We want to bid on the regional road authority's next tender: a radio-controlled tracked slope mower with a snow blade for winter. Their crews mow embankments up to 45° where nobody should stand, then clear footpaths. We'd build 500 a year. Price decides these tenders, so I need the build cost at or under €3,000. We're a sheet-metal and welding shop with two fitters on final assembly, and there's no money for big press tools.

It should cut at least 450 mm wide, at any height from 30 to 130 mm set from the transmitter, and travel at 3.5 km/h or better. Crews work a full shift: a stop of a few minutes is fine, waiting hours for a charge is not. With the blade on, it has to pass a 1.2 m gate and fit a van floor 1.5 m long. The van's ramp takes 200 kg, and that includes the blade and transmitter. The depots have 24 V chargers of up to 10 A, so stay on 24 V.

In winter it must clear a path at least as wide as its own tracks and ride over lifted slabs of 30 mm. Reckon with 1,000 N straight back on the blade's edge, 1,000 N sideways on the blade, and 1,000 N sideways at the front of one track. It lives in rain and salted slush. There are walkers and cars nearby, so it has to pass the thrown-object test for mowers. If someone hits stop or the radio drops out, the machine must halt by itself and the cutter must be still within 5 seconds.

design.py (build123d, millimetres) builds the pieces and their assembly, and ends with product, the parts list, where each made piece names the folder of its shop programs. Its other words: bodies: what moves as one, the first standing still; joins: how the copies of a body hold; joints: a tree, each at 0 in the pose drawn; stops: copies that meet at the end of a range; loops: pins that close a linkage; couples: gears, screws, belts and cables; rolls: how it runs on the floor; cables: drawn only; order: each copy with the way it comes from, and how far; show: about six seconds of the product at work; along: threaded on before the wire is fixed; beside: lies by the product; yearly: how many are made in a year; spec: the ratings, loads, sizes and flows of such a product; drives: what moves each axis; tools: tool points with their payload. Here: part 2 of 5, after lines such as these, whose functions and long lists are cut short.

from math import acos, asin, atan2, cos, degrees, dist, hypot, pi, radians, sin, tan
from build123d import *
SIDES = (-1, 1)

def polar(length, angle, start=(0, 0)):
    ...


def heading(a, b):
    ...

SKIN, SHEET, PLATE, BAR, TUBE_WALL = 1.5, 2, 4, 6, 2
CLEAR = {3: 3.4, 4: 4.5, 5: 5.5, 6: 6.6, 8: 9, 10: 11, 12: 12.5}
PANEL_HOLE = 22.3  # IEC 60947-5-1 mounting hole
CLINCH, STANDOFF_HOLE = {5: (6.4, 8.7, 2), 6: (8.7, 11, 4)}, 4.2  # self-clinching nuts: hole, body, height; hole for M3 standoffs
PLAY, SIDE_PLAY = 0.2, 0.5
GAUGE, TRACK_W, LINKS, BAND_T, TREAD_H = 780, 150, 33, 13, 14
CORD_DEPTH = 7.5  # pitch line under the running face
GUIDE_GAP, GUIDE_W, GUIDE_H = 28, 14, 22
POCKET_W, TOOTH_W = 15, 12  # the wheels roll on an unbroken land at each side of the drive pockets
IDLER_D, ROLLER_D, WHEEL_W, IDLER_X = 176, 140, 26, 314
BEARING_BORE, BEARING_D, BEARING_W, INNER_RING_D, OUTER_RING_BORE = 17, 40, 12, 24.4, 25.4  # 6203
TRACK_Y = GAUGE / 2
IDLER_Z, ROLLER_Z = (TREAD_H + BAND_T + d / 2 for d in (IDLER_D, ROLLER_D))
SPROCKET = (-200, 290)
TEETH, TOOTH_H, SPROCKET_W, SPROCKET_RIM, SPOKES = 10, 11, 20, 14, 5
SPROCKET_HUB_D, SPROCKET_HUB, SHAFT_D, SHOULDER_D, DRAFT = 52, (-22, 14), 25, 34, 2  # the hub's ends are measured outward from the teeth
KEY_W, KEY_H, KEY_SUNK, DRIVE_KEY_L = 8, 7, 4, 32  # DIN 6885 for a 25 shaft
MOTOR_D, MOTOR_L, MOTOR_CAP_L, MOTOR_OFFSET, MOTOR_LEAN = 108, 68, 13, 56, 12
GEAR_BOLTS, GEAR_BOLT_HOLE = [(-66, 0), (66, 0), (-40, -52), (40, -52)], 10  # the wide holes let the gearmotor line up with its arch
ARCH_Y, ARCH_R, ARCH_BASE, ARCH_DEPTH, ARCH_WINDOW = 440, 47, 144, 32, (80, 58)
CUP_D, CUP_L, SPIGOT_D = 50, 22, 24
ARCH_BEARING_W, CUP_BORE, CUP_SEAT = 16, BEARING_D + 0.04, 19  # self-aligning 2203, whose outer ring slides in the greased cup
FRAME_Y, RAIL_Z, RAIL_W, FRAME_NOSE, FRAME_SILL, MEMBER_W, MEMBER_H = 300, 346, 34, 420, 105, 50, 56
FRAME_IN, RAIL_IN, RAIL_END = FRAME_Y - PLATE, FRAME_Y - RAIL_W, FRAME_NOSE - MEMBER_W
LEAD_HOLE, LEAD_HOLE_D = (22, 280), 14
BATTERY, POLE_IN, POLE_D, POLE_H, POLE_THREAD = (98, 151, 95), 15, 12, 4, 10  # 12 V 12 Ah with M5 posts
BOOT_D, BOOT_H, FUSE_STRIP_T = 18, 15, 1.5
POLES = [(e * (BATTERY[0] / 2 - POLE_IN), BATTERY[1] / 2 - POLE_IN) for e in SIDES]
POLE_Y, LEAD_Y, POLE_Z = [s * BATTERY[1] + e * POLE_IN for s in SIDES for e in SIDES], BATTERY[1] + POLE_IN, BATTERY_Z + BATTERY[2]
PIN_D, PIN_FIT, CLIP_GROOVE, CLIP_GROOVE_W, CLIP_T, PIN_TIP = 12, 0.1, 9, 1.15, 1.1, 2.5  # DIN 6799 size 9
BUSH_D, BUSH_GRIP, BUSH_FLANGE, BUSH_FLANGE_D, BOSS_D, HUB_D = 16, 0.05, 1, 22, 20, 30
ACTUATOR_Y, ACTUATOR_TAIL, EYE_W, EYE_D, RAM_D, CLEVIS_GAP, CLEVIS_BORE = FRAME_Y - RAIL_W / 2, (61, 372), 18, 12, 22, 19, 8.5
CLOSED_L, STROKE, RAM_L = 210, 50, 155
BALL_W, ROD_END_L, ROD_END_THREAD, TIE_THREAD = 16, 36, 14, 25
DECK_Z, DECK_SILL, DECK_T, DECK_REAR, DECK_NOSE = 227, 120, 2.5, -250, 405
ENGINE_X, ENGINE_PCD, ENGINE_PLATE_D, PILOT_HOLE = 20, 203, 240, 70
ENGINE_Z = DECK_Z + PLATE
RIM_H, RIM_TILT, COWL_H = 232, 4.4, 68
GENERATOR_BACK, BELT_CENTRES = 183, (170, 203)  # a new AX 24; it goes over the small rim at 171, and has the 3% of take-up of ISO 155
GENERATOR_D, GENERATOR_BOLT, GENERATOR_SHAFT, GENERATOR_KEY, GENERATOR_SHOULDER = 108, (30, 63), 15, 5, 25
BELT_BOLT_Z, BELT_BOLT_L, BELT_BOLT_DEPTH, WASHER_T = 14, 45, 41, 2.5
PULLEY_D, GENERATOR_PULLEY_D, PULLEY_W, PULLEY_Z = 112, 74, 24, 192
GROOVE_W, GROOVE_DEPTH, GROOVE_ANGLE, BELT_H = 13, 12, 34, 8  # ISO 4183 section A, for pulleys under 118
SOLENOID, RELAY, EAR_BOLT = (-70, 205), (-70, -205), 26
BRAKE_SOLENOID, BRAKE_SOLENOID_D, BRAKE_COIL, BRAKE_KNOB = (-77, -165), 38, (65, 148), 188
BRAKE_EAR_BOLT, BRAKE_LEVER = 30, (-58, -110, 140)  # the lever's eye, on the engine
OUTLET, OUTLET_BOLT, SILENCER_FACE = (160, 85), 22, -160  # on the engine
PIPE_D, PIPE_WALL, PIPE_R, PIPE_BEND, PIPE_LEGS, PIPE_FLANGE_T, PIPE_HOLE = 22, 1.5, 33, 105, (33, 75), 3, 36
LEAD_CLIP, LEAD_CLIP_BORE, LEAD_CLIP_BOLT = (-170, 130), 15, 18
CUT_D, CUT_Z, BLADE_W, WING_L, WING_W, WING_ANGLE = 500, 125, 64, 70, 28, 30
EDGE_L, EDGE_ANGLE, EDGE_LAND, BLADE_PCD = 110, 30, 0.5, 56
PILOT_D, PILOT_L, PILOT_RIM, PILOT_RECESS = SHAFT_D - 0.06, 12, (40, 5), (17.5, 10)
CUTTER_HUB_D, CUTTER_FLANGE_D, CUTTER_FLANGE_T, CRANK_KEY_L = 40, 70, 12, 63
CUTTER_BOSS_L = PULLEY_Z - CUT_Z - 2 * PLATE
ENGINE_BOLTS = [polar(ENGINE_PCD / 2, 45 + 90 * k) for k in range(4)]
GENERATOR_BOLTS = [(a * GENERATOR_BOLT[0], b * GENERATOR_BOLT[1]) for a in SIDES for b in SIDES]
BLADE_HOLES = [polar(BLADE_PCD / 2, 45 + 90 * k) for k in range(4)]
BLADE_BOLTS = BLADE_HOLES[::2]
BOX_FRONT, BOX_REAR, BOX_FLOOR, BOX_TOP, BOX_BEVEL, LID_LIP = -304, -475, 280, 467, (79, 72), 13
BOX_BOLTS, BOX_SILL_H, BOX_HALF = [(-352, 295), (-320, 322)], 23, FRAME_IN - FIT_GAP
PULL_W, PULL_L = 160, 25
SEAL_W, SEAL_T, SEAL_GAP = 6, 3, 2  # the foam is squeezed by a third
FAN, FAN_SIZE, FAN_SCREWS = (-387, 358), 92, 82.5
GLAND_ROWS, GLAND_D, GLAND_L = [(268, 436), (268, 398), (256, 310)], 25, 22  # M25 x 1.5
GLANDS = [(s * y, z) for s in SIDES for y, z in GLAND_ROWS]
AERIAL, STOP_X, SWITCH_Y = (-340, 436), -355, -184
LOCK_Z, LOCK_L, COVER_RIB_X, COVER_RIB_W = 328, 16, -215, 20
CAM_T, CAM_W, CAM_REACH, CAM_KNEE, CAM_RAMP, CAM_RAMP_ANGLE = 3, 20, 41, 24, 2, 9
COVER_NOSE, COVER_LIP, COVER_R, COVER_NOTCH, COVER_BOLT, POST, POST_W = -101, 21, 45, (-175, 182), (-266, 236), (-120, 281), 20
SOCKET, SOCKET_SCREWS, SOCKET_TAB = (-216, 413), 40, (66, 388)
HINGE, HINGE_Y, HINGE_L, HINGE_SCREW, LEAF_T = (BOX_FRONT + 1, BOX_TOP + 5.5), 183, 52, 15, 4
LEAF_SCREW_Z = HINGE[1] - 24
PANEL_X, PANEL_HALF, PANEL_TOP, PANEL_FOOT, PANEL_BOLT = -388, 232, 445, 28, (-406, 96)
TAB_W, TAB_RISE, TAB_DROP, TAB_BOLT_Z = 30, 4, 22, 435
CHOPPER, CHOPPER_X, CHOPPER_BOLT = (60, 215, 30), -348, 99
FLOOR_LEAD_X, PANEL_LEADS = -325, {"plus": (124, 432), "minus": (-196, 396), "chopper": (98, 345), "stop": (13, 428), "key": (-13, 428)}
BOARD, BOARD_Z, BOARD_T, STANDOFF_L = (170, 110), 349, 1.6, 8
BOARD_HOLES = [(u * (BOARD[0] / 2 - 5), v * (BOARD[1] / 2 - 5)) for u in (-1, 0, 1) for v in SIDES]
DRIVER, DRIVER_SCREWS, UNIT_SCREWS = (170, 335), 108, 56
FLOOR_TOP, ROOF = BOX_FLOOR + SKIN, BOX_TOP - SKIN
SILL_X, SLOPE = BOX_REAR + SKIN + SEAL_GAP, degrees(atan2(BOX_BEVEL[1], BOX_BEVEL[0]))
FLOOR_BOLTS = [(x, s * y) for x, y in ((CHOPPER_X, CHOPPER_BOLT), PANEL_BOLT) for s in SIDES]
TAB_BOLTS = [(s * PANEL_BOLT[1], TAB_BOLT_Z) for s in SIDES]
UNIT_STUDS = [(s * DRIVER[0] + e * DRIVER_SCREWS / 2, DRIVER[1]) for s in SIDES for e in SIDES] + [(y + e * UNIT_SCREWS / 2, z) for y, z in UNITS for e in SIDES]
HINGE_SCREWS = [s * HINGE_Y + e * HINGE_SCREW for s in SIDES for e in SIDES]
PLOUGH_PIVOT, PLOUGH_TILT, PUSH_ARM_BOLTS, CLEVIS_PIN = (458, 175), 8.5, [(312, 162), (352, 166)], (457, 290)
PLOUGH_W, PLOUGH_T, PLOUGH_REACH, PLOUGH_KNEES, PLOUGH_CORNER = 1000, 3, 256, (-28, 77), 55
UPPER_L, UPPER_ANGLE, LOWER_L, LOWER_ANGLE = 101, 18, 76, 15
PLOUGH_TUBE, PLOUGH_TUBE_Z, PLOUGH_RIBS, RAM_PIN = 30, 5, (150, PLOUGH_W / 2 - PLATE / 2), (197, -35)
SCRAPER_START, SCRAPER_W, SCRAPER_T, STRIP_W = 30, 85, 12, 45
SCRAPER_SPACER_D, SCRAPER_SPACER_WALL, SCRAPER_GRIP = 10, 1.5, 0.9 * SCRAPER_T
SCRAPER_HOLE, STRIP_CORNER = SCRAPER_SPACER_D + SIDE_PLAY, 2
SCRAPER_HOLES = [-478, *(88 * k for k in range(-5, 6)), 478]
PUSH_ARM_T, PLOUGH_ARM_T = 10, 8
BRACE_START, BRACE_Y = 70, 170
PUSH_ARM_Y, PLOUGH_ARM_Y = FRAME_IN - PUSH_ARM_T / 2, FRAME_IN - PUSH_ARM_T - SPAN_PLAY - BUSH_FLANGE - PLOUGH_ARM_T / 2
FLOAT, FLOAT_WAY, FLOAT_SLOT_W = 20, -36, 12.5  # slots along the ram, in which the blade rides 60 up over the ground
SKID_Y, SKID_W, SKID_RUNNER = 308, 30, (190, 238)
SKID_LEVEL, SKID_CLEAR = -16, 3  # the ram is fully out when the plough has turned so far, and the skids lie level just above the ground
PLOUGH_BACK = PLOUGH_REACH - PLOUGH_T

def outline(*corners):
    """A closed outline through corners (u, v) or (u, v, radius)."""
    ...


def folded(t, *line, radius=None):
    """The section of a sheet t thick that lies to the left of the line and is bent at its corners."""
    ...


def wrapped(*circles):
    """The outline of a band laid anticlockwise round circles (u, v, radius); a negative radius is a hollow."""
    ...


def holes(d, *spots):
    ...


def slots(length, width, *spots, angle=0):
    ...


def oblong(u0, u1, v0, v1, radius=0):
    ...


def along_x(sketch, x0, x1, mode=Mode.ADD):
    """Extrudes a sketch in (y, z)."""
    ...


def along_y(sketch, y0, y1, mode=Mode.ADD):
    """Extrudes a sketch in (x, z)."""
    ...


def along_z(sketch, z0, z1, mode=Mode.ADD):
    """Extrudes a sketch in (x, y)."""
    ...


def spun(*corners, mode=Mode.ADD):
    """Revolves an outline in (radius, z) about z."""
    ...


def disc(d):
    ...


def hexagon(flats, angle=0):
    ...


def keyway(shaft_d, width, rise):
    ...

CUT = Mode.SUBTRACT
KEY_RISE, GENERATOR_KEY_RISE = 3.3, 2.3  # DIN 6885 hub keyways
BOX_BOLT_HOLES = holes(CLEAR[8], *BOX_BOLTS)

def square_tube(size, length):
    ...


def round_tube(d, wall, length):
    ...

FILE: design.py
def pulley(diameter, bore, key_w, key_rise):
    rim, middle, floor = diameter / 2, PULLEY_W / 2, GROOVE_W / 2 - GROOVE_DEPTH * tan(radians(GROOVE_ANGLE / 2))
    with BuildPart() as part:
        along_z(disc(diameter) - disc(bore), 0, PULLEY_W)
        chamfer(part.edges().filter_by(GeomType.CIRCLE), 0.5)
        spun((rim, middle - GROOVE_W / 2), (rim + 1, middle), (rim, middle + GROOVE_W / 2), (rim - GROOVE_DEPTH, middle + floor), (rim - GROOVE_DEPTH, middle - floor), mode=CUT)
        extrude(keyway(bore, key_w, key_rise), PULLEY_W, mode=CUT)
    return part.part


def make_crank_pulley():
    return pulley(PULLEY_D, SHAFT_D, KEY_W, KEY_RISE)


def make_generator_pulley():
    return pulley(GENERATOR_PULLEY_D, GENERATOR_SHAFT, GENERATOR_KEY, GENERATOR_KEY_RISE)


def make_cutter_boss():
    bore, hub, flange = SHAFT_D / 2, CUTTER_HUB_D / 2, CUTTER_FLANGE_D / 2
    with BuildPart() as boss:
        spun((bore, 0), (flange, 0), (flange, CUTTER_FLANGE_T), (hub, CUTTER_FLANGE_T), (hub, CUTTER_BOSS_L - 0.5), (hub - 0.5, CUTTER_BOSS_L), (bore + 0.5, CUTTER_BOSS_L), (bore, CUTTER_BOSS_L - 0.5))
        extrude(holes(6, *BLADE_BOLTS), CUTTER_FLANGE_T, mode=CUT)
        extrude(keyway(SHAFT_D, KEY_W, KEY_RISE), CUTTER_BOSS_L, mode=CUT)
    return boss.part


def make_blade_pilot():
    """The centre bolt's washer: its spigot centres both blades in the boss's bore, and they turn on it if a stone shears their two soft bolts."""
    (rim, rim_t), (recess, depth), spigot, bore = PILOT_RIM, PILOT_RECESS, PILOT_D / 2, CLEAR[10] / 2
    with BuildPart() as pilot:
        spun((recess / 2, -rim_t), (rim / 2 - 1, -rim_t), (rim / 2, 1 - rim_t), (rim / 2, 0), (spigot, 0), (spigot, PILOT_L - 0.8), (spigot - 0.8, PILOT_L),
             (bore, PILOT_L), (bore, depth - rim_t), (recess / 2, depth - rim_t))
    return pilot.part


BLADE_TIP = (CUT_D**2 - BLADE_W**2) ** 0.5 / 2


def cutter_blank():
    """The blade before its edges are ground: a wing is turned up behind each edge, beside a scallop."""
    half, heel, root = BLADE_W / 2, 14, BLADE_TIP - WING_L
    with BuildPart() as blank:
        with BuildSketch():
            add(outline((-1, -half), (BLADE_TIP, -half), (BLADE_TIP, heel - 5), (root, heel - 5), (root, heel - 8, 3), (root - 30, heel - 8, 25), (root - 65, half, 20), (-1, half)))
        extrude(amount=PLATE)
        along_x(folded(PLATE, (heel - 8, 0), (heel, 0), polar(WING_W, WING_ANGLE, (heel, 0)), radius=3 * PLATE) & oblong(heel - 6, 60, -1, 40), root, BLADE_TIP)
        add(blank.part.rotate(Axis.Z, 180))
        extrude(disc(SHAFT_D) + holes(CLEAR[6], *BLADE_HOLES), PLATE, mode=CUT)
    return blank.part


def make_cutter_blade():
    half, run = BLADE_W / 2, (PLATE - EDGE_LAND) / tan(radians(EDGE_ANGLE))
    with BuildPart() as blade:
        add(cutter_blank())
        bevel = along_x(outline((-half, EDGE_LAND), (run - half, PLATE), (-half, PLATE)), BLADE_TIP - EDGE_L, BLADE_TIP, CUT)
        add(bevel.rotate(Axis.Z, 180), mode=CUT)
    return blade.part


# Rear box and motor cover


def box_side(inset):
    """Corners of the lid's line, from its rear edge to its hinge, drawn in by inset."""
    rear, top, (run, rise) = BOX_REAR + inset, BOX_TOP - inset, BOX_BEVEL
    return [(rear, BOX_FLOOR + 3), (rear, BOX_TOP - rise - inset * tan(radians(45 - SLOPE / 2))), (BOX_REAR + run + inset * tan(radians(SLOPE / 2)), top), (BOX_FRONT, top)]


def fan_grille():
    with BuildSketch() as grille:
        for radius in (17, 28, 39):
            gap = degrees(asin(4.5 / radius))
            for start in (90, 210, 330):
                SlotArc(CenterArc((0, 0), radius, start + gap, 120 - 2 * gap, mode=Mode.PRIVATE), 5.5)
        Circle(7)
        with GridLocations(FAN_SCREWS, FAN_SCREWS, 2, 2):
            Circle(CLEAR[5] / 2)
    return grille.sketch


def make_box_tray():
    """Its front corners are welded shut, the rim is level all round for the lid's seal, and the floor drains at its corners."""
    half, root, wall_top = BOX_HALF, BOX_FLOOR + 2 * SKIN, ROOF - SEAL_GAP
    with BuildPart() as tray:
        along_y(folded(SKIN, (SILL_X, BOX_FLOOR + BOX_SILL_H), (SILL_X, BOX_FLOOR), (BOX_FRONT, BOX_FLOOR), (BOX_FRONT, wall_top)), 4 - half, half - 4)
        along_x(folded(SKIN, (-half, root + 1), (-half, BOX_FLOOR), (half, BOX_FLOOR), (half, root + 1)), SILL_X + 4, BOX_FRONT - 4)
        along_x(oblong(SKIN + 0.6 - half, half - SKIN - 0.6, root + 2, wall_top), BOX_FRONT - SKIN, BOX_FRONT)
        with BuildSketch(mode=Mode.PRIVATE) as end:
            (rear, _), knee, brow, (_, top) = box_side(SKIN + SEAL_GAP)
            add(outline((rear + 4, root + 1), (rear + 4, root + 2), (rear, root + 2), (*knee, 4), (*brow, 4), (BOX_FRONT, top), (BOX_FRONT, root + 2), (BOX_FRONT - 4, root + 2), (BOX_FRONT - 4, root + 1)))
            with Locations(FAN):
                add(fan_grille(), mode=CUT)
            add(BOX_BOLT_HOLES, mode=CUT)
        for s in SIDES:
            along_y(end.sketch, s * half, s * (half - SKIN))
        along_y(holes(CLEAR[12], AERIAL), -half, SKIN - half, CUT)
        along_x(holes(GLAND_D + SIDE_PLAY, *GLANDS) + holes(CLINCH[5][0], *[(y, LEAF_SCREW_Z) for y in HINGE_SCREWS]) + holes(CLEAR[6], *TAB_BOLTS), BOX_FRONT - SKIN, BOX_FRONT, CUT)
        along_z(holes(CLEAR[6], *FLOOR_BOLTS) + holes(LEAD_HOLE_D, *[(FLOOR_LEAD_X, s * LEAD_Y) for s in SIDES]), BOX_FLOOR, FLOOR_TOP, CUT)
    return tray.part


def make_cover_bracket():
    wall = BOX_FRONT - COVER_BOLT[0]
    with BuildPart() as bracket:
        along_y(folded(SHEET, (16, 0), (wall, 0), (wall, -30)), -14, 14)
        along_z(disc(CLINCH[6][0]), -SHEET, 0, CUT)
    return bracket.part


def aim(point, way, across=None):
    """The place at point whose z axis lies along way."""
    return Location(Plane(point, x_dir=across, z_dir=way))


SWITCH_AT = aim((BOX_REAR + BOX_BEVEL[0] / 2, SWITCH_Y, BOX_TOP - BOX_BEVEL[1] / 2), (-sin(radians(SLOPE)), 0, cos(radians(SLOPE))), (0, 1, 0))


def make_box_lid():
    half, line = BOX_HALF + SIDE_PLAY + SKIN, box_side(0)[::-1]
    root, hem = half - 2 * SKIN, line[-1][1]
    with BuildPart() as lid:
        along_y(folded(SKIN, *line), -root, root)
        along_y(folded(SKIN, (BOX_REAR, hem + 1), (BOX_REAR, hem - 4), (BOX_REAR - PULL_L, hem - 4)), -PULL_W / 2, PULL_W / 2)
        fillet(lid.edges().filter_by(Axis.Z).group_by(Axis.X)[0], 10)
        for k, (a, b) in enumerate(zip(line, line[1:])):
            start, end = 2.5 * (k > 0), dist(a, b) - 2.5 * (k < 2)
            with BuildPart(mode=Mode.PRIVATE) as lip:
                along_x(folded(SKIN, (root - 1, 0), (half, 0), (half, LID_LIP)), start, end)
                along_y(outline((start, 2 * SKIN), (start + 4 * (k > 0), LID_LIP), (end - 4 * (k < 2), LID_LIP), (end, 2 * SKIN), (end + 1, LID_LIP + 1), (start - 1, LID_LIP + 1)), root, half, CUT)
                mirror(about=Plane.XZ)
            add(Pos(a[0], 0, a[1]) * Rot(0, -heading(a, b), 0) * lip.part)
        along_z(holes(PANEL_HOLE, (STOP_X, 0)) + holes(CLEAR[5], *[(HINGE[0] - HINGE_SCREW, y) for y in HINGE_SCREWS]), ROOF, BOX_TOP, CUT)
        along_x(holes(PANEL_HOLE, (0, LOCK_Z)), BOX_REAR, BOX_REAR + SKIN, CUT)
        extrude(SWITCH_AT * disc(PANEL_HOLE), -SKIN, mode=CUT)
    return lid.part


def make_lid_seal():
    """It lies round the inside of the lid, on the tray's front wall, end walls and sill."""
    (rear, _), knee, brow, (front, top) = box_side(SKIN)
    foot = BOX_FLOOR + BOX_SILL_H - 4
    with BuildPart() as seal:
        along_y(folded(SEAL_T, (front, top), brow, knee, (rear, foot), radius=1), -BOX_HALF, BOX_HALF)
        along_y(oblong(BOX_REAR, front - SEAL_W, foot + SEAL_W, BOX_TOP), SEAL_W - BOX_HALF, BOX_HALF - SEAL_W, CUT)
    return seal.part


def make_motor_cover():
    half, rear, (notch_x, notch_y) = FRAME_IN, BOX_FRONT + LEAF_T + 1, COVER_NOTCH
    root, front, hem = half - 2 * SKIN - 1, COVER_NOSE - 2 * SKIN - 1, BOX_TOP - COVER_LIP
    with BuildPart() as cover:
        with BuildSketch(Plane.XY.offset(ROOF)):
            add(outline((rear, -1), (notch_x, -1), (notch_x, notch_y, 12), (front, notch_y), (front, root), (rear, root, COVER_R)))
            add(holes(CLEAR[6], POST, COVER_BOLT), mode=CUT)
        extrude(amount=SKIN)
        along_x(folded(SKIN, (half, hem), (half, BOX_TOP), (root - 1, BOX_TOP)), rear + COVER_R + 2, front)
        along_y(folded(SKIN, (COVER_NOSE, hem), (COVER_NOSE, BOX_TOP), (front - 1, BOX_TOP)), notch_y, root)
        mirror(about=Plane.XZ)
        with BuildSketch(Plane.YZ.offset(COVER_NOSE)):
            width, foot = SOCKET_TAB
            add(outline((-notch_y, hem), (-notch_y - width, hem), (-notch_y - width, foot, 8), (-notch_y, foot, 8)))
            add(holes(PANEL_HOLE, SOCKET) + holes(CLEAR[4], *[(SOCKET[0] + e * SOCKET_SCREWS / 2, SOCKET[1]) for e in SIDES]), mode=CUT)
        extrude(amount=-SKIN)
    return cover.part


def make_cover_rib():
    """An angle under the cover, from lip to lip, that bears someone leaning on it."""
    with BuildPart() as rib:
        along_y(folded(SHEET, (0, -COVER_RIB_W), (0, 0), (-COVER_RIB_W, 0)), 4 - FRAME_IN, FRAME_IN - 4)
    return rib.part


POST_H, POST_THREAD, POST_DRILL = ROOF - RAIL_Z, 15, 20


def make_cover_post():
    with BuildPart() as post:
        Box(POST_W, POST_W, POST_H)
        with Locations(*post.faces().filter_by(Plane.XY)):
            Hole(3, POST_THREAD)
            Hole(2.5, POST_DRILL - 1.5)
    return post.part


def make_electrics_plate():
    """It stands on its foot, and two tabs stay it from the front wall. No lead crosses its top edge."""
    face, wall, top = PANEL_X + SHEET, BOX_FRONT - SKIN - SHEET, PANEL_TOP + TAB_RISE
    with BuildPart() as plate:
        along_y(folded(SHEET, (face - PANEL_FOOT, FLOOR_TOP), (face, FLOOR_TOP), (face, PANEL_TOP)), -PANEL_HALF, PANEL_HALF)
        fillet(plate.edges().filter_by(Axis.X).group_by(Axis.Z)[-1], 8)
        for y, _ in TAB_BOLTS:
            along_y(folded(SHEET, (face, PANEL_TOP - 1), (face, top), (wall, top), (wall, top - TAB_DROP)), y - TAB_W / 2, y + TAB_W / 2)
        along_x(holes(CLEAR[6], *TAB_BOLTS), wall, wall + SHEET, CUT)
        along_x(holes(4, *UNIT_STUDS) + holes(STANDOFF_HOLE, *[(u, BOARD_Z + v) for u, v in BOARD_HOLES]) + holes(LEAD_HOLE_D, *PANEL_LEADS.values()), PANEL_X, face, CUT)
        along_z(holes(CLEAR[6], *FLOOR_BOLTS[2:]), FLOOR_TOP, FLOOR_TOP + SHEET, CUT)
    return plate.part


def make_control_board():
    with BuildPart() as board:
        with BuildSketch():
            Rectangle(*BOARD)
            add(holes(3.2, *BOARD_HOLES), mode=CUT)
        extrude(amount=BOARD_T)
    return board.part


CAM_STEP = LOCK_L - 2 * SKIN - SEAL_GAP - PLAY


def cam_blank():
    with BuildPart() as cam:
        along_y(folded(CAM_T, (-CAM_REACH, -CAM_STEP), (-CAM_KNEE, -CAM_STEP), (CAM_STEP - CAM_KNEE, 0), (11, 0)), -CAM_W / 2, CAM_W / 2)
        fillet(cam.edges().filter_by(Axis.Z).group_by(Axis.X)[0], 3)
        extrude(oblong(-4.1, 4.1, -4.1, 4.1), CAM_T, mode=CUT)
    return cam.part


def make_lock_cam():
    """It sits on the lock's square and hooks behind the tray's sill; the ramp round its tip and leading side draws the lid onto its seal."""
    run = CAM_RAMP / tan(radians(CAM_RAMP_ANGLE))
    with BuildPart() as cam:
        add(cam_blank())
        along_y(outline((-CAM_REACH, CAM_RAMP - CAM_STEP), (run - CAM_REACH, -CAM_STEP), (-CAM_REACH, -CAM_STEP)), -CAM_W, CAM_W, CUT)
        along_x(outline((-CAM_W / 2, CAM_RAMP - CAM_STEP), (run - CAM_W / 2, -CAM_STEP), (-CAM_W / 2, -CAM_STEP)), -CAM_REACH, CAM_T - CAM_KNEE, CUT)
    return cam.part


# Plough

SCRAPER_AT = Pos(PLOUGH_REACH, 0, PLOUGH_KNEES[0]) * Rot(0, 90 - LOWER_ANGLE, 0)  # x runs down the lower face, z out of it


def scraper_holes(d):
    return holes(d, *[(SCRAPER_START + STRIP_W / 2, y) for y in SCRAPER_HOLES])


def make_plough_blade():
    low, high = ((PLOUGH_REACH, z) for z in PLOUGH_KNEES)
    with BuildPart() as blade:
        along_y(folded(PLOUGH_T, polar(LOWER_L, LOWER_ANGLE - 90, low), low, high, polar(UPPER_L, 90 - UPPER_ANGLE, high)), -PLOUGH_W / 2, PLOUGH_W / 2)
        fillet(blade.edges().filter_by(lambda e: abs(e.length - PLOUGH_T) < 0.01).group_by(Axis.Z)[-1], PLOUGH_CORNER)
        extrude(SCRAPER_AT * scraper_holes(CLEAR[6]), -PLOUGH_T, mode=CUT)
    return blade.part


def make_plough_tube():
    return square_tube(PLOUGH_TUBE, PLOUGH_W)


def tube_saddle():
    """The notch by which ribs, arms and lugs sit over the square tube."""
    return oblong(PLOUGH_BACK - PLOUGH_TUBE, PLOUGH_REACH, PLOUGH_TUBE_Z - PLOUGH_TUBE / 2, PLOUGH_TUBE_Z + PLOUGH_TUBE / 2)


def make_plough_rib():
    spine, (low, high) = PLOUGH_BACK - PLOUGH_TUBE - 7, PLOUGH_KNEES
    with BuildPart() as rib:
        with BuildSketch(Plane.XZ):
            add(outline((PLOUGH_BACK, high), (PLOUGH_BACK - 4, high), (spine, 27, 10), (spine, -15, 6), (PLOUGH_BACK - 4, low - 14), (PLOUGH_BACK, low - 14)))
            add(tube_saddle(), mode=CUT)
        extrude(amount=PLATE / 2, both=True)
    return rib.part


def make_plough_arm():
    with BuildPart() as arm:
        with BuildSketch(Plane.XZ):
            Circle(20)
            add(outline((0, -20), (PLOUGH_BACK - 70, -20, 40), (PLOUGH_BACK, PLOUGH_KNEES[0]), (PLOUGH_BACK, 60), (PLOUGH_BACK - 80, 20, 40), (0, 20)))
            add(disc(BUSH_D) + tube_saddle(), mode=CUT)
        extrude(amount=PLOUGH_ARM_T / 2, both=True)
    return arm.part


def make_plough_brace():
    """It lies in the corner of an arm and the square tube, and takes the side loads."""
    tube, reach = PLOUGH_BACK - PLOUGH_TUBE, PLOUGH_ARM_Y - PLOUGH_ARM_T / 2 - BRACE_Y
    with BuildPart() as brace:
        with BuildSketch():
            add(outline((BRACE_START, 0), (BRACE_START, -6, 3), (tube - 8, -reach, 4), (tube, -reach), (tube, -6), (tube - 6, 0)))
        extrude(amount=PLOUGH_T / 2, both=True)
    return brace.part


def make_ram_lug():
    """The ram lifts by the upper end of the slot; where the ground lifts the blade, its pin runs on and the blade floats."""
    x, z = RAM_PIN
    with BuildPart() as lug:
        with BuildSketch(Plane.XZ):
            add(outline((x - 26, z - 4, 14), (x + 18, z - 38, 14), (PLOUGH_BACK, PLOUGH_KNEES[0] - 8), (PLOUGH_BACK, 45), (PLOUGH_BACK - PLOUGH_TUBE, 32, 12)))
            add(slots(FLOAT + PIN_D - PIN_FIT, FLOAT_SLOT_W, polar(FLOAT / 2, FLOAT_WAY, RAM_PIN), angle=FLOAT_WAY) + tube_saddle(), mode=CUT)
        extrude(amount=PLATE / 2, both=True)
    return lug.part


def skid_line():
    """From the back of the square tube down to the runner, and up to the back of the blade's lower face."""
    lean, leg = radians(PLOUGH_TILT + SKID_LEVEL), PLOUGH_BACK - PLOUGH_TUBE - BAR
    knee = polar(PLOUGH_T, 180 + LOWER_ANGLE, (PLOUGH_REACH, PLOUGH_KNEES[0]))
    runner = [(x, (SKID_CLEAR - PLOUGH_PIVOT[1] - x * sin(lean)) / cos(lean)) for x in SKID_RUNNER]
    return [(leg, PLOUGH_TUBE_Z + 10), (leg, PLOUGH_TUBE_Z - 20), *runner, *[polar(down, LOWER_ANGLE - 90, knee) for down in (LOWER_L, LOWER_L - 35)]]


def make_plough_skid():
    """The floating blade rides over humps on its two skids."""
    with BuildPart() as skid:
        along_y(folded(BAR, *skid_line()), -SKID_W / 2, SKID_W / 2)
    return skid.part


def edge_strip(width, thickness, hole):
    with BuildPart() as strip:
        with BuildSketch():
            add(oblong(SCRAPER_START, SCRAPER_START + width, -PLOUGH_W / 2, PLOUGH_W / 2, STRIP_CORNER))
            add(scraper_holes(hole), mode=CUT)
        extrude(amount=thickness)
    return strip.part


def make_scraper():
    return edge_strip(SCRAPER_W, SCRAPER_T, SCRAPER_HOLE)


def make_scraper_spacer():
    """A bolt clamps strip and blade against it, with the rubber squeezed by a tenth."""
    return round_tube(SCRAPER_SPACER_D, SCRAPER_SPACER_WALL, SCRAPER_GRIP)


def make_clamp_strip():
    return edge_strip(STRIP_W, BAR, 6)


# Bought: fasteners and bearings

FLANGE_HEAD = {6: (10, 6.6, 14.2), 8: (13, 8.1, 18), 10: (15, 9.2, 22.3)}  # DIN 6921: across flats, height, flange
HEX_HEAD = {6: (10, 4), 10: (16, 6.4)}  # ISO 4017: across flats, height
PAN_HEAD = {3: (5.6, 2.4), 4: (8, 3.1), 4.8: (9.1, 4), 5: (9.5, 3.7)}  # ISO 7045, and the 4.8 tapping screw: diameter, height
NUT = {4: (7, 3.2, 5), 6: (10, 5.2, 7), 8: (13, 6.8, 9.2), 10: (16, 8.4, 11.4), 12: (18, 10.8, 14.4)}  # lock nuts: across flats, hexagon, overall
PITCH = {3: 0.5, 4: 0.7, 5: 0.8, 6: 1, 8: 1.25, 10: 1.5, 12: 1.75, 22: 1, 25: 1.5}
SHAFT_NUT_H = 9


def shank(d, length):
    spun((0, 0), (d / 2, 0), (d / 2, 0.12 * d - length), (0.38 * d, -length), (0, -length))


def flange_bolt(d, length):
    flats, height, flange = FLANGE_HEAD[d]
    with BuildPart() as bolt:
        along_z(hexagon(flats), 0, height)
        spun((0, 0), (flats, 0), (flats, height - 0.29 * flats), (flats / 2, height), (0, height), mode=Mode.INTERSECT)
        spun((0, 0), (flange / 2, 0), (flange / 2, 0.14 * d), (flats / 2 - 1, 0.3 * d), (0, 0.3 * d))
        shank(d, length)
    return bolt.part


def hex_bolt(d, length):
    flats, height = HEX_HEAD[d]
    with BuildPart() as bolt:
        along_z(hexagon(flats), 0, height)
        shank(d, length)
    return bolt.part


def make_cutter_bolt():
    with BuildPart() as bolt:
        spun((0, 0), (8, 0), (8, 9), (7, 10), (0, 10))
        along_z(hexagon(8), 4.5, 10, CUT)
        shank(10, 35)
    return bolt.part


def pan_screw(d, length):
    head, height = PAN_HEAD[d]
    with BuildPart() as screw:
        spun((0, 0), (head / 2, 0), (head / 2, height, 0.55 * height), (0, height))
        along_z(oblong(-d / 2, d / 2, -0.4, 0.4) + oblong(-0.4, 0.4, -d / 2, d / 2), height / 2, height, CUT)
        shank(d, length)
    return screw.part


def nut(d, flats, height, collar=0):
    with BuildPart() as part:
        along_z(hexagon(flats), 0, height)
        spun((0, 0), (flats / 2, 0), (0.6 * flats, 0.08 * flats), (0.6 * flats, height - 0.08 * flats), (flats / 2, height), (0, height), mode=Mode.INTERSECT)
        if collar:
            spun((0, height), (0.47 * flats, height), (0.4 * flats, collar), (0, collar))
        along_z(disc(d), 0, max(height, collar), CUT)
    return part.part


def lock_nut(d):
    return nut(d, *NUT[d])


def make_shaft_nut():
    """Its 32 face bears on 250 mm2 of the hub, and at 30 kN the hub's two faces carry the peak torque by friction."""
    with BuildPart() as part:
        spun((SHAFT_D / 2, 0), (16, 0), (19, 1.5), (19, SHAFT_NUT_H), (SHAFT_D / 2, SHAFT_NUT_H))
        with PolarLocations(19, 4):
            Box(4, 5, 3 * SHAFT_NUT_H, mode=CUT)
    return part.part


def ring(outside, bore, length):
    with BuildPart() as part:
        along_z(disc(outside) - disc(bore), 0, length)
    return part.part


def stud(d, length):
    with BuildPart() as part:
        shank(d, length)
    return part.part


def make_clip():
    with BuildPart() as clip:
        along_z(disc(18.5) - disc(CLIP_GROOVE) - outline((0, -3.8), (3, -3.8), (10, -5), (10, 5), (3, 3.8), (0, 3.8)), 0, CLIP_T)
    return clip.part

def clinch_nut(d):
    hole, body, height = CLINCH[d]
    with BuildPart() as part:
        spun((d / 2, -0.9), (hole / 2, -0.9), (hole / 2, 0), (body / 2, 0), (body / 2, height), (d / 2, height))
    return part.part


def clinch_stud(d, length):
    with BuildPart() as part:
        spun((0, 0), (d / 2, 0), (d / 2, length - 0.1 * d), (0.4 * d, length), (0, length))
    return part.part


def key_seat(shaft_d, width, sunk, start, length, mode=Mode.ADD, height=KEY_H):
    """A round-ended key that lies along z on the +x side of a shaft."""
    along_x(slots(length, width, (0, start + length / 2), angle=90), shaft_d / 2 - sunk, shaft_d / 2 - sunk + height, mode)


def key(shaft_d, width, sunk, height, length):
    with BuildPart() as part:
        key_seat(shaft_d, width, sunk, 0, length, height=height)
    return part.part


# Bought: track

WRAP_R = IDLER_D / 2
WRAP = [SPROCKET, (-IDLER_X, IDLER_Z), (IDLER_X, IDLER_Z)]
RUNS = list(zip(WRAP, WRAP[1:] + WRAP[:1]))
LINK_PITCH = (sum(dist(*run) for run in RUNS) + 2 * pi * (WRAP_R + CORD_DEPTH)) / LINKS


def on_track(travel):
    """The point of the running face and its outward angle, travel along the cords from under the roller, going forward."""
    cord_r, runs = WRAP_R + CORD_DEPTH, RUNS[1:] + RUNS[:1]
    travel = (travel + IDLER_X) % (LINKS * LINK_PITCH)
    for (a, b), following in zip(runs, runs[1:] + runs[:1]):
        way = heading(a, b)
        if travel <= dist(a, b):
            return polar(WRAP_R, way - 90, polar(travel, way, a)), way - 90
        travel -= dist(a, b)
        bend = radians((heading(*following) - way) % 360) * cord_r
        if travel <= bend:
            return polar(WRAP_R, way - 90 + degrees(travel / cord_r), b), way - 90 + degrees(travel / cord_r)
        travel -= bend


def link_place(link):
    (x, z), out = on_track(link * LINK_PITCH)
    return Pos(x, 0, z) * Rot(0, 90 - out, 0)


POCKETS = [k + 0.5 for k in range(LINKS)]
SPROCKET_PHASE = on_track(min(POCKETS, key=lambda k: dist(on_track(k * LINK_PITCH)[0], polar(WRAP_R, 110, SPROCKET))) * LINK_PITCH)[1] % (360 / TEETH)


def make_track():
    def loop(depth):
        return wrapped(*[(*centre, WRAP_R + depth) for centre in WRAP])

    def tee(grow):
        bar, inner, outer, stem = 6 + grow, 18 - grow / 2, 62 + 1.8 * grow, 6 + grow
        return outline((-bar, inner), (bar, inner), (bar, 36 - stem), (21 + grow, 40 - stem), (21 + grow, 40 + stem), (bar, 44 + stem), (bar, outer), (-bar, outer), (3 - bar, 40))

    with BuildPart() as lug:
        loft([Plane.XY.offset(BAND_T - 5) * tee(6), Plane.XY.offset(BAND_T + TREAD_H + 0.5) * tee(0)])
    with BuildPart() as guides:
        inner, outer = GUIDE_GAP / 2, GUIDE_GAP / 2 + GUIDE_W
        along_y(outline((-15, 3), (15, 3), (7, -GUIDE_H, 3), (-7, -GUIDE_H, 3)), inner, outer)
        mirror(about=Plane.XZ)
    with BuildPart() as pocket:
        along_y(outline((-19, -5), (19, -5), (10, TOOTH_H + 1.5), (-10, TOOTH_H + 1.5)), -POCKET_W / 2, POCKET_W / 2)
    with BuildPart() as track:
        along_y(loop(BAND_T) - loop(0), -TRACK_W / 2, TRACK_W / 2)
        along_y(loop(BAND_T + 3) - loop(1), -13, 13)
        add([link_place(k) * lug.part for k in range(LINKS)] + [link_place(k + 0.5) * Rot(0, 0, 180) * lug.part for k in range(LINKS)] + [link_place(k) * guides.part for k in range(LINKS)])
        add([link_place(k) * pocket.part for k in POCKETS], mode=CUT)
        along_y(loop(BAND_T + TREAD_H), -TRACK_W, TRACK_W, Mode.INTERSECT)
    return track.part


# Bought: gearmotor, about its output with z outward from the side plate and y toward the motor

GEAR_FLANGE, GEAR_CASE, GEAR_NOSE = 12, 52, 64
SHAFT_SEAT, SHAFT_THREAD = (TRACK_Y - FRAME_Y + end for end in SPROCKET_HUB)
SHAFT_JOURNAL = ARCH_Y - FRAME_Y - PLATE - CUP_L + 1


def drive_shaft_stub(gap, mode=Mode.ADD):
    shoulder = SHOULDER_D / 2 + gap
    spun((0, 24 - gap), (21 + gap, 24 - gap), (21 + gap, 44 + gap), (shoulder, 44 + gap), (shoulder, SHAFT_SEAT), (0, SHAFT_SEAT), mode=mode)


def make_reducer():
    with BuildPart() as case:
        along_z(wrapped((*GEAR_BOLTS[2], 12), (*GEAR_BOLTS[3], 12), (*GEAR_BOLTS[1], 12), (0, MOTOR_OFFSET, MOTOR_D / 2 + 1), (*GEAR_BOLTS[0], 12)), 0, GEAR_FLANGE)
        along_z(wrapped((0, 0, 52), (0, MOTOR_OFFSET, 24)), GEAR_FLANGE, GEAR_CASE)
        fillet(case.edges().group_by(Axis.Z)[-1], 8)
        along_z(disc(52), GEAR_CASE, GEAR_NOSE)
        along_z(holes(8, *GEAR_BOLTS), 0, GEAR_FLANGE, CUT)
        drive_shaft_stub(0.05, CUT)
    return case.part


def make_drive_motor():
    with BuildPart() as motor:
        along_z(holes(MOTOR_D, (0, MOTOR_OFFSET)), -MOTOR_L, 0)
    return motor.part


def make_brake_cover():
    rim = MOTOR_D / 2 + 1
    with BuildPart() as cover:
        spun((0, 0), (rim, 0), (rim, 3 - MOTOR_CAP_L, 2), (26, 3 - MOTOR_CAP_L), (20, -MOTOR_CAP_L - 3), (0, -MOTOR_CAP_L - 3))
    return cover.part


def make_drive_shaft():
    journal, journal_end = (BEARING_BORE + 0.01) / 2, SHAFT_JOURNAL + ARCH_BEARING_W  # k5 for the 2203
    seat, relief = SHAFT_D / 2, SHAFT_THREAD - 2.5
    with BuildPart() as shaft:
        drive_shaft_stub(0)
        spun((0, SHAFT_SEAT), (seat - 0.01, SHAFT_SEAT), (seat - 0.01, relief), (seat - 1.1, relief), (seat - 1.1, SHAFT_THREAD), (seat, SHAFT_THREAD),
             (seat, SHAFT_JOURNAL - 1), (seat - 1, SHAFT_JOURNAL), (journal, SHAFT_JOURNAL), (journal, journal_end - 0.5), (journal - 0.5, journal_end), (0, journal_end))
        key_seat(SHAFT_D, KEY_W, KEY_SUNK, SHAFT_SEAT + 1, DRIVE_KEY_L, CUT)
    return shaft.part


# Bought: linear actuator, along x from its rear eye, with the motor above

GEARBOX_X, BARREL_END, MOTOR_UP = (22, 48), 180, 42


def barrel_spigot(mode=Mode.ADD):
    """The collar by which the gearbox grips the barrel."""
    along_x(disc(24), GEARBOX_X[1] - 4, GEARBOX_X[1], mode)
    along_x(disc(30), GEARBOX_X[1] - 10, GEARBOX_X[1] - 4, mode)


def make_actuator_case():
    back, front = GEARBOX_X
    with BuildPart() as case:
        along_x(wrapped((0, 0, 20), (0, MOTOR_UP, 24)), back, front)
        chamfer(case.edges().group_by(Axis.X)[0], 3)
        for seam in (back + 11, back + 17):
            along_x(wrapped((0, 0, 21), (0, MOTOR_UP, 25)) - wrapped((0, 0, 19.4), (0, MOTOR_UP, 23.4)), seam, seam + 0.8, CUT)
        along_y(outline((-11, -11, 10), (back, -11), (back, 11), (-11, 11, 10)) - disc(EYE_D), -EYE_W / 2, EYE_W / 2)
        along_x(holes(14, (0, MOTOR_UP + 6)), back - 12, back)
        along_x(holes(46, (0, MOTOR_UP)), front, front + 12)
        along_x(holes(44, (0, MOTOR_UP)), front + 12, 152)
        along_x(holes(45.5, (0, MOTOR_UP)), 152, 160)
        along_x(holes(22, (0, MOTOR_UP)), 160, 168)
        along_x(holes(7, (0, MOTOR_UP - 16), (0, MOTOR_UP + 16)), 160, 162.5)
        for e in SIDES:
            along_x(Pos(0, MOTOR_UP + e * 16) * (oblong(-2, 2, -0.4, 0.4) + oblong(-0.4, 0.4, -2, 2)), 161, 162.5, CUT)
        along_x(holes(9, (0, MOTOR_UP)), 166.5, 168, CUT)
        barrel_spigot(CUT)
    return case.part


def make_actuator_barrel():
    start, piston, corners = GEARBOX_X[1], CLOSED_L - RAM_L, [(a * 13, b * 13) for a in SIDES for b in SIDES]
    with BuildPart() as barrel:
        along_x(oblong(-16, 16, -16, 16, 9) + holes(8, *corners), start, BARREL_END - 12)
        along_x(holes(2, *[(a * 16, b * 5) for a in SIDES for b in SIDES]), start, BARREL_END, CUT)
        along_x(oblong(-17, 17, -17, 17, 6) + holes(10, *corners), start, start + 16)
        barrel_spigot()
        along_x(oblong(-17, 17, -17, 17, 9) + holes(9, *corners), BARREL_END - 12, BARREL_END - 2)
        along_x(disc(RAM_D + 5) + holes(5.5, *corners), BARREL_END - 2, BARREL_END)
        along_x(disc(RAM_D + 0.1), piston, BARREL_END, CUT)
        along_x(disc(RAM_D + 4.1), piston, piston + 12 + STROKE, CUT)
    return barrel.part


def make_actuator_ram():
    with BuildPart() as ram:
        along_x(disc(RAM_D), -RAM_L, 15)
        along_x(disc(RAM_D + 4), -RAM_L, 12 - RAM_L)
        along_z(oblong(-28, 15, -RAM_D, RAM_D) - oblong(-28, 15, -EYE_W / 2, EYE_W / 2), -RAM_D, RAM_D, CUT)
        along_y(disc(EYE_D), -RAM_D, RAM_D, CUT)
        along_x(disc(15), 9, 15, CUT)
    return ram.part


def make_rod_end():
    with BuildPart() as body:
        Cylinder(12, 9, rotation=(90, 0, 0))
        along_x(disc(8), 10, 16)
        along_x(disc(12), 16, ROD_END_L)
        along_x(hexagon(13), ROD_END_L - 7, ROD_END_L)
        along_x(disc(8), ROD_END_L - ROD_END_THREAD - 4, ROD_END_L, CUT)
        Sphere(8.05, rotation=(90, 0, 0), mode=CUT)
    return body.part


def make_rod_end_ball():
    with BuildPart() as ball:
        Sphere(8, rotation=(90, 0, 0))
        along_y(disc(11), -BALL_W / 2, BALL_W / 2)
        along_y(disc(8.05), -BALL_W, BALL_W, CUT)
    return ball.part


# Bought: engine, about the crankshaft with z up from its foot

RIM_AT = Pos(0, 0, RIM_H) * Rot(0, RIM_TILT, 0)
COWL_PLAN = [(-118, 0), (-110, 48), (-84, 98), (-40, 122), (30, 129), (110, 123), (175, 105), (222, 82), (243, 52), (248, 0)]
DOME_ROWS = [(-104, 30, 10), (-92, 62, 20), (-70, 92, 26), (-30, 109, 32), (20, 114, 36), (70, 108, 38), (120, 90, 35), (160, 68, 27), (185, 46, 17), (196, 26, 6)]  # x, half width, height
BRIM_H, FILLER_AT = 6, Pos(-8, -132, 152) * Rot(28, 0, 0)
FUEL_CAP, STARTER, STARTER_ROPE, HEAD_Y, HEAD_Z = (-135, 85), (-48, 122), (-98, -98), 30, 92
OUTLET_BOLTS, OUTLET_THREAD = [(OUTLET[0] + e * OUTLET_BOLT, OUTLET[1]) for e in SIDES], 12
CRANK_END, CRANK_SEAT = CUT_Z + 2 * PLATE + 6 - ENGINE_Z, PULLEY_Z + PULLEY_W - ENGINE_Z


def cowl_section(z, length=1.0, width=1.0):
    with BuildSketch(Plane.XY.offset(z)) as section:
        with BuildLine():
            half = [(x * length, y * width) for x, y in COWL_PLAN]
            Spline(*half, *[(x, -y) for x, y in half[-2:0:-1]], periodic=True)
        make_face()
    return section.sketch


def rope_guide():
    return wrapped((*STARTER_ROPE, 15), (-55, -70, 32))


def make_engine_cowl():
    with BuildPart() as cowl:
        loft([cowl_section(-COWL_H, 0.9, 0.9), cowl_section(-34, 0.965, 0.975), cowl_section(-20, 0.96, 0.955), cowl_section(-7, 0.985, 0.98),
              cowl_section(-6), cowl_section(-1), cowl_section(3, 0.95, 0.96), cowl_section(BRIM_H, 0.93, 0.94)], ruled=True)
        along_z(rope_guide(), -COWL_H, BRIM_H)
        along_x(slots(30, 8, *[(14 * k, -42) for k in range(-2, 3)], angle=90), 218, 260, CUT)
        for s in SIDES:
            extrude(Pos(165, s * 88, -34) * Rot(0, 0, s * 64) * Plane.YZ * outline((-s * 64, 14, 6), (s * 80, 14, 2), (s * 10, -14, 30), (-s * 56, -14, 8)), 40, mode=CUT)
        along_y(holes(92, (FILLER_AT.position.X + 4, -COWL_H - 12)), -140, -92, CUT)
    return cowl.part


def dome_section(x, half, height):
    with BuildSketch(Plane.YZ.offset(x)) as section:
        with BuildLine():
            crown = Spline((-half, 0), (-0.8 * half, 0.5 * height), (-0.42 * half, 0.92 * height), (0, height), (0.42 * half, 0.92 * height), (0.8 * half, 0.5 * height), (half, 0))
            Line(crown @ 1, crown @ 0)
        make_face()
    return section.sketch


def make_engine_hood():
    """The domed top with its two honeycomb air inlets, each in a raised border."""
    field = outline((-44, 76), (-20, 60), (30, 46), (60, 28), (172, 23), (166, 44), (120, 76), (60, 100), (-10, 104), (-42, 98)).face()
    cells = [(9.5 * i, 11 * (j + i % 2 / 2)) for i in range(-5, 19) for j in range(10)]
    border = offset(field, 8) - offset(field, 5.5)
    with BuildPart() as hood:
        loft([dome_section(x, half + 1.5, height + 1.5) for x, half, height in DOME_ROWS])
        along_z(border + mirror(border, Plane.XZ, mode=Mode.PRIVATE), 0, 50, Mode.INTERSECT)
        loft([dome_section(*row) for row in DOME_ROWS])
        with BuildSketch(Plane.XY.offset(2)):
            with Locations(*[(x, s * y) for x, y in cells if field.is_inside((x, y, 0)) for s in SIDES]):
                RegularPolygon(5, 6)
            for x, length in ((58, 5), (72, 5), (86, 6), (101, 7), (122, 16), (-62, 5), (-76, 5)):
                add(oblong(x - length / 2, x + length / 2, -8, 8))
            for radius in (56, 66):
                for start in (128, 200):
                    SlotArc(CenterArc((-5, 0), radius, start, 32, mode=Mode.PRIVATE), 4.5)
        extrude(amount=50, mode=CUT)
        extrude(Pos(-5, 0, 18) * Rot(0, -RIM_TILT, 0) * disc(92), 18.5)
        extrude(Pos(157, 0, 17) * Rot(0, 18, 0) * slots(42, 27, (0, 0)), 11)
    return hood.part


def crank_stub(gap, mode=Mode.ADD):
    spun((0, CRANK_SEAT), (15 + gap, CRANK_SEAT), (15 + gap, 20 - gap), (60 + gap, 20 - gap), (60 + gap, 110 + gap), (15 + gap, 110 + gap), (15 + gap, 140 + gap), (0, 140 + gap), mode=mode)


def make_engine_block():
    with BuildPart() as block:
        spun((0, -9), (PILOT_HOLE / 2 - 0.5, -9), (PILOT_HOLE / 2 - 0.5, 0), (114, 0), (114, 18, 3), (92, 24), (92, 120), (104, 135), (104, 190), (0, 190))
        along_x(holes(76, (HEAD_Y, HEAD_Z)), 60, 186)
        for x in range(104, 180, 10):
            along_x(oblong(HEAD_Y - 54, HEAD_Y + 54, HEAD_Z - 52, HEAD_Z + 52, 14), x, x + 3.5)
        along_x(oblong(HEAD_Y - 47, HEAD_Y + 47, HEAD_Z - 50, HEAD_Z + 50, 10), 180, 205)
        along_y(holes(26, (190, HEAD_Z + 10)), -62, 0)
        along_y(slots(62, 30, (190, HEAD_Z + 10), angle=90), -62, -54)
        along_y(holes(11, *[(190, HEAD_Z + 10 + e * 22) for e in SIDES]), -54, -46)
        extrude(aim((191, -12, HEAD_Z + 12), (0.15, -0.5, 0.85)) * disc(17), 38)
        along_y(holes(34, (186, HEAD_Z)), 60, 108)
        along_z(holes(62, STARTER), 45, 135)
        along_z(wrapped((0, 0, 20), (*STARTER, 20)), 105, 130)
        extrude(FILLER_AT * disc(30), -110)
        split(bisect_by=Plane(RIM_AT * Pos(0, 0, -COWL_H)), keep=Keep.BOTTOM)
        along_z(holes(8, *ENGINE_BOLTS), 0, 16, CUT)
        crank_stub(0.05, CUT)
    return block.part


def make_crankshaft():
    with BuildPart() as shaft:
        crank_stub(0)
        spun((0, CRANK_END), (SHAFT_D / 2 - 1, CRANK_END), (SHAFT_D / 2 - 0.01, CRANK_END + 1), (SHAFT_D / 2 - 0.01, CRANK_SEAT), (0, CRANK_SEAT))
        key_seat(SHAFT_D, KEY_W, KEY_SUNK, CRANK_SEAT - 3 - CRANK_KEY_L, CRANK_KEY_L, CUT)
        along_z(disc(10), CRANK_END, CRANK_END + 30, CUT)
    return shaft.part


def make_valve_cover():
    def octagon(inset):
        corners = ((1, -1, 22, 44), (1, -1, 38, 24), (1, 1, 38, 24), (1, 1, 22, 44), (-1, 1, 22, 44), (-1, 1, 38, 24), (-1, -1, 38, 24), (-1, -1, 22, 44))
        return outline(*[(HEAD_Y + a * (y - inset * y / 38), HEAD_Z + b * (z - inset * z / 44), 6) for a, b, y, z in corners])

    with BuildPart() as cover:
        along_x(octagon(0), 205, 225)
        fillet(cover.edges().group_by(Axis.X)[-1], 5)
        along_x(octagon(7), 225, 230)
        fillet(cover.edges().group_by(Axis.X)[-1], 4)
        along_x(oblong(HEAD_Y - 46, HEAD_Y + 46, HEAD_Z - 49, HEAD_Z + 49, 11), 205, 208)
        for spot in [(HEAD_Y + a * 37, HEAD_Z + b * 40) for a in SIDES for b in SIDES]:
            along_x(holes(13, spot), 208, 209.5)
            along_x(Pos(*spot) * hexagon(8), 209.5, 214)
    return cover.part


def make_silencer():
    with BuildPart() as silencer:
        along_y(oblong(110, 222, 36, 146, 12), SILENCER_FACE, -62)
        for y in range(-148, -70, 16):
            along_y(oblong(107, 225, 33, 149, 14), y, y + 6)
        along_y(holes(PIPE_D - 2 * PIPE_WALL, OUTLET) + holes(6, *OUTLET_BOLTS), SILENCER_FACE, SILENCER_FACE + OUTLET_THREAD, CUT)
    return silencer.part


def make_engine_brake():
    """The lever of the flywheel brake. Its spring sets the pad and earths the magneto, unless the brake solenoid holds it off."""
    x, y, z = BRAKE_LEVER
    with BuildPart() as brake:
        along_z(wrapped((x, y, 8), (-45, -88, 15)) - disc(208), z - 4, z + 4)
    return brake.part


def make_air_filter():
    with BuildPart() as case:
        along_z(oblong(85, 226, 108, 186, 14), 34, 146)
        fillet(case.edges().group_by(Axis.Z)[-1], 6)
        along_z(oblong(81, 230, 152, 158, 2) + oblong(95, 216, 183, 190, 2), 38, 142)
        along_z(slots(110, 6, *[(156, y) for y in (126, 142, 158, 172)]), 146, 149)
    return case.part


def make_fuel_tank():
    with BuildPart() as tank:
        along_z(oblong(-160, -60, -78, 122, 32), 138, 226)
        fillet(tank.edges().filter_by(Plane.XY), 12)
        along_z(holes(40, FUEL_CAP), 220, 248)
        along_z(disc(208), 100, 200, CUT)
        extrude(RIM_AT * cowl_section(-COWL_H), 120, mode=CUT)
        extrude(RIM_AT * Pos(0, 0, -COWL_H) * rope_guide(), 120, mode=CUT)
    return tank.part


def make_fuel_cap():
    with BuildPart() as cap:
        spun((0, 0), (29, 0), (29, 24, 4), (18, 29), (0, 29))
        along_z(holes(5, *[polar(30, 30 * k) for k in range(12)]), 4, 30, CUT)
    return cap.part


def make_oil_cap():
    with BuildPart() as cap:
        spun((0, 0), (24, 0), (24, 18, 4), (0, 20))
        along_x(outline((-23, 10), (23, 10), (19, 31, 5), (-19, 31, 5)), -3, 3)
        along_z(disc(3), 29.5, 31, CUT)
    return cap.part


def make_starter_handle():
    with BuildPart() as handle:
        along_y(outline((-10, 0), (13, 0), (22, 15, 20), (33, 56, 3), (24, 60, 3), (-3, 20, 20)), -7, 7)
        for z in range(10, 54, 6):
            along_y(oblong(0.45 * z - 2, 0.45 * z + 6, z, z + 2.5), -7, -5.5, CUT)
    return handle.part


def make_choke_pull():
    """A bracket on the starter motor with the choke's pull knob."""
    with BuildPart() as pull:
        along_z(outline(STARTER, (-160, 158, 8), (-160, 192, 8), (-120, 192, 8)) - holes(62, STARTER), 96, 100)
        along_z(oblong(-160, -128, 162, 192, 4), 100, 132)
        along_z(holes(5, (-148, 178)), 132, 184)
        along_z(slots(46, 18, (-148, 178), angle=90), 184, 198)
        fillet(pull.edges().group_by(Axis.Z)[-1], 6)
    return pull.part


# Bought: generator, belt and the deck's electrics

GENERATOR_SEAT = PULLEY_Z + PULLEY_W - DECK_Z


def generator_stub(gap, mode=Mode.ADD):
    shoulder = GENERATOR_SHOULDER / 2 + gap
    spun((0, GENERATOR_SEAT), (shoulder, GENERATOR_SEAT), (shoulder, 20 - gap), (36 + gap, 20 - gap), (36 + gap, 76 + gap), (0, 76 + gap), mode=mode)


def make_generator():
    body, (x, y) = GENERATOR_D / 2, GENERATOR_BOLT
    with BuildPart() as case:
        along_z(oblong(-x - 14, x + 14, -y - 11, y + 11, 11), 0, 12)
        spun((0, 12), (body, 12), (body, 96, 10), (0, 96))
        with BuildSketch(Plane.XY.offset(28)):
            with PolarLocations(body + 1, 24):
                Rectangle(8, 4)
        extrude(amount=52)
        along_x(holes(18, (0, BELT_BOLT_Z)), -body - 0.5, 14 - body)
        along_x(holes(8, (0, BELT_BOLT_Z)), -body - 0.5, BELT_BOLT_DEPTH - body - 0.5, CUT)
        along_z(holes(CLEAR[8], *GENERATOR_BOLTS), 0, 12, CUT)
        generator_stub(0.05, CUT)
    return case.part


def make_generator_rotor():
    end = GENERATOR_SEAT - PULLEY_W + 1
    with BuildPart() as rotor:
        generator_stub(0)
        along_z(disc(GENERATOR_SHAFT - 0.02), end, GENERATOR_SEAT)
        along_z(disc(12), end - 20, end)
        key_seat(GENERATOR_SHAFT, GENERATOR_KEY, 3, GENERATOR_SEAT - 20, 18, CUT)
    return rotor.part


def make_belt():
    def loop(depth, z):
        return Plane.XY.offset(z) * wrapped((0, 0, PULLEY_D / 2 - depth), (-GENERATOR_BACK, 0, GENERATOR_PULLEY_D / 2 - depth))

    half, inner = GROOVE_W / 2, GROOVE_W / 2 - BELT_H * tan(radians(GROOVE_ANGLE / 2))
    with BuildPart() as belt:
        extrude(loop(0, -half), GROOVE_W)
        loft([loop(0.01, -half), loop(BELT_H, -inner), loop(BELT_H, inner), loop(0.01, half)], ruled=True, mode=CUT)
    return belt.part


def ears(reach=EAR_BOLT):
    along_z(slots(2 * reach + 16, 22, (0, 0)) - holes(CLEAR[6], *[(e * reach, 0) for e in SIDES]), 0, 2)


def make_ignition_relay():
    """Unless the board feeds it, it earths the magneto; the flywheel brake's contact does so too, without a lead."""
    with BuildPart() as relay:
        ears()
        along_z(oblong(-15, 15, -15, 15, 3), 2, 34)
    return relay.part


def make_brake_solenoid():
    """It draws the flywheel brake off by the cable in its foot while the starter runs, and holds it off while the stop rail is live. Its knob does so for a rope start."""
    (foot, top), body = BRAKE_COIL, BRAKE_SOLENOID_D / 2
    bellows = [corner for k in range(4) for corner in ((12 - 2 * k, top + 4 + 7 * k), (8.5 - 1.7 * k, top + 8 + 7 * k))]
    with BuildPart() as solenoid:
        ears(BRAKE_EAR_BOLT)
        along_z(oblong(-17, 17, -11, -8), 2, foot)
        spun((0, foot), (body, foot), (body, top, 2), (10, top), *bellows, (2, top + 29), (2, BRAKE_KNOB), (0, BRAKE_KNOB))
        with Locations((0, 0, BRAKE_KNOB)):
            Sphere(6)
    return solenoid.part


def make_lead_clip():
    radius = LEAD_CLIP_BORE / 2 + 2
    with BuildPart() as clip:
        along_x(holes(2 * radius, (0, radius)) + oblong(0, LEAD_CLIP_BOLT + 7, 0, 2) - holes(LEAD_CLIP_BORE, (0, radius)), -7, 7)
        along_z(holes(CLEAR[6], (0, LEAD_CLIP_BOLT)), 0, 2, CUT)
    return clip.part


def make_solenoid():
    with BuildPart() as solenoid:
        ears()
        along_z(disc(34), 2, 36)
        along_z(oblong(-17, 17, -21, 21, 4), 36, 52)
        along_z(holes(6, (0, -12), (0, 12)), 52, 68)
    return solenoid.part


# Bought: electrics and fittings. Panel units stand on z = 0, and what passes the panel points to -z.


def make_battery():
    width, length, height = BATTERY
    with BuildPart() as battery:
        along_y(oblong(-width / 2, width / 2, 0, height, 3), -length / 2, length / 2)
        along_z(holes(POLE_D, *POLES), height, height + POLE_H)
        along_z(holes(5, *POLES), height + POLE_H - POLE_THREAD, height + POLE_H, CUT)
    return battery.part


def make_link_fuse():
    """It joins two batteries in series, post to post, so that no lead is ahead of a fuse; its screws lie sunk in its cover."""
    screws = [(0, e * POLE_IN) for e in SIDES]
    with BuildPart() as fuse:
        along_z(oblong(-9, 9, -POLE_IN - 9, POLE_IN + 9, 4) - holes(CLEAR[5], *screws), 0, 12)
        along_z(holes(10.5, *screws), FUSE_STRIP_T, 12, CUT)
    return fuse.part


def make_terminal_boot():
    bore = POLE_D / 2 - 0.1
    with BuildPart() as boot:
        spun((bore, 0), (BOOT_D / 2, 0), (BOOT_D / 2, BOOT_H, 3), (0, BOOT_H), (0, BOOT_H - 3), (bore, BOOT_H - 3))
    return boot.part


def make_brake_chopper():
    """Downhill it burns what the full batteries can't take, in the air of the fans."""
    width, length, height = CHOPPER
    body = CHOPPER_BOLT - 10
    with BuildPart() as chopper:
        along_z(oblong(-width / 2, width / 2, -length / 2, length / 2, 4) - holes(CLEAR[6], *[(0, s * CHOPPER_BOLT) for s in SIDES]), 0, SHEET)
        along_z(oblong(-width / 2, width / 2, -body, body), SHEET, height)
        for x in range(-24, 25, 8):
            along_y(oblong(x - 2, x + 2, height - 6, height), -body, body - 40, CUT)
    return chopper.part


def footed(span, width):
    """The screw flange of a unit on the electrics plate."""
    along_z(oblong(-span / 2 - 6, span / 2 + 6, -width / 2, width / 2, 3) - holes(CLEAR[4], *[(e * span / 2, 0) for e in SIDES]), 0, 4)


def make_motor_driver():
    with BuildPart() as driver:
        footed(DRIVER_SCREWS, 76)
        along_z(oblong(-46, 46, -38, 38, 3), 4, 40)
        for y in range(-30, 31, 10):
            along_z(oblong(-46, 46, y - 3, y + 3), 30, 40, CUT)
    return driver.part


def make_contactor():
    with BuildPart() as contactor:
        footed(UNIT_SCREWS, 24)
        along_z(disc(40), 0, 42)
        along_z(holes(6, (-10, 0), (10, 0)), 42, 50)
    return contactor.part


def small_unit(width, height):
    with BuildPart() as unit:
        footed(UNIT_SCREWS, width)
        along_z(oblong(-21, 21, -width / 2, width / 2, 3), 4, height)
    return unit.part


def make_fan():
    half = FAN_SIZE / 2
    with BuildPart() as fan:
        with BuildSketch():
            add(oblong(-half, half, -half, half, 5) - disc(FAN_SIZE - 4))
            Circle(17)
            with PolarLocations(29, 7):
                Rectangle(36, 5, rotation=25)
            with GridLocations(FAN_SCREWS, FAN_SCREWS, 2, 2):
                Circle(4.3 / 2, mode=CUT)
        extrude(amount=25)
        along_z(disc(FAN_SIZE - 4), 0, 3, CUT)
    return fan.part


def grommet(bore, hole, wall):
    """A push-in grommet: a flange outside, and a coned barb that springs out behind the wall."""
    flange, barb = hole / 2 + 2.5, 0.55 * hole
    with BuildPart() as part:
        spun((bore / 2, -wall - 2), (hole / 2 - 0.5, -wall - 2), (barb, -wall - 0.5), (barb, -wall), (hole / 2, -wall), (hole / 2, 0), (flange, 0), (flange, 2, 1), (bore / 2, 2))
    return part.part


def make_gland():
    with BuildPart() as gland:
        spun((0, -9), (GLAND_D / 2, -9), (GLAND_D / 2, 0), (13, 0), (13, GLAND_L, 3), (0, GLAND_L))
        along_z(hexagon(30), 0, 5)
        along_z(hexagon(29), 8, 17)
        along_z(disc(17), -9, GLAND_L, CUT)
    return gland.part


def foam(width, length, thickness):
    with BuildPart() as strip:
        along_z(oblong(-width / 2, width / 2, -length / 2, length / 2), 0, thickness)
    return strip.part


def panel_barrel(depth):
    spun((0, 0), (11, 0), (11, -10), (10, -10), (10, -depth), (0, -depth))


def make_stop_body():
    with BuildPart() as body:
        spun((0, 0), (23, 0), (23, 1.5), (12.5, 2), (12.5, 13), (0, 13))
        panel_barrel(42)
    return body.part


def make_stop_head():
    with BuildPart() as head:
        spun((0, 13), (12, 13), (16, 18), (16, 25, 3), (0, 27))
        along_z(holes(3, *[polar(16.8, 20 * k) for k in range(18)]), 16, 27, CUT)
    return head.part
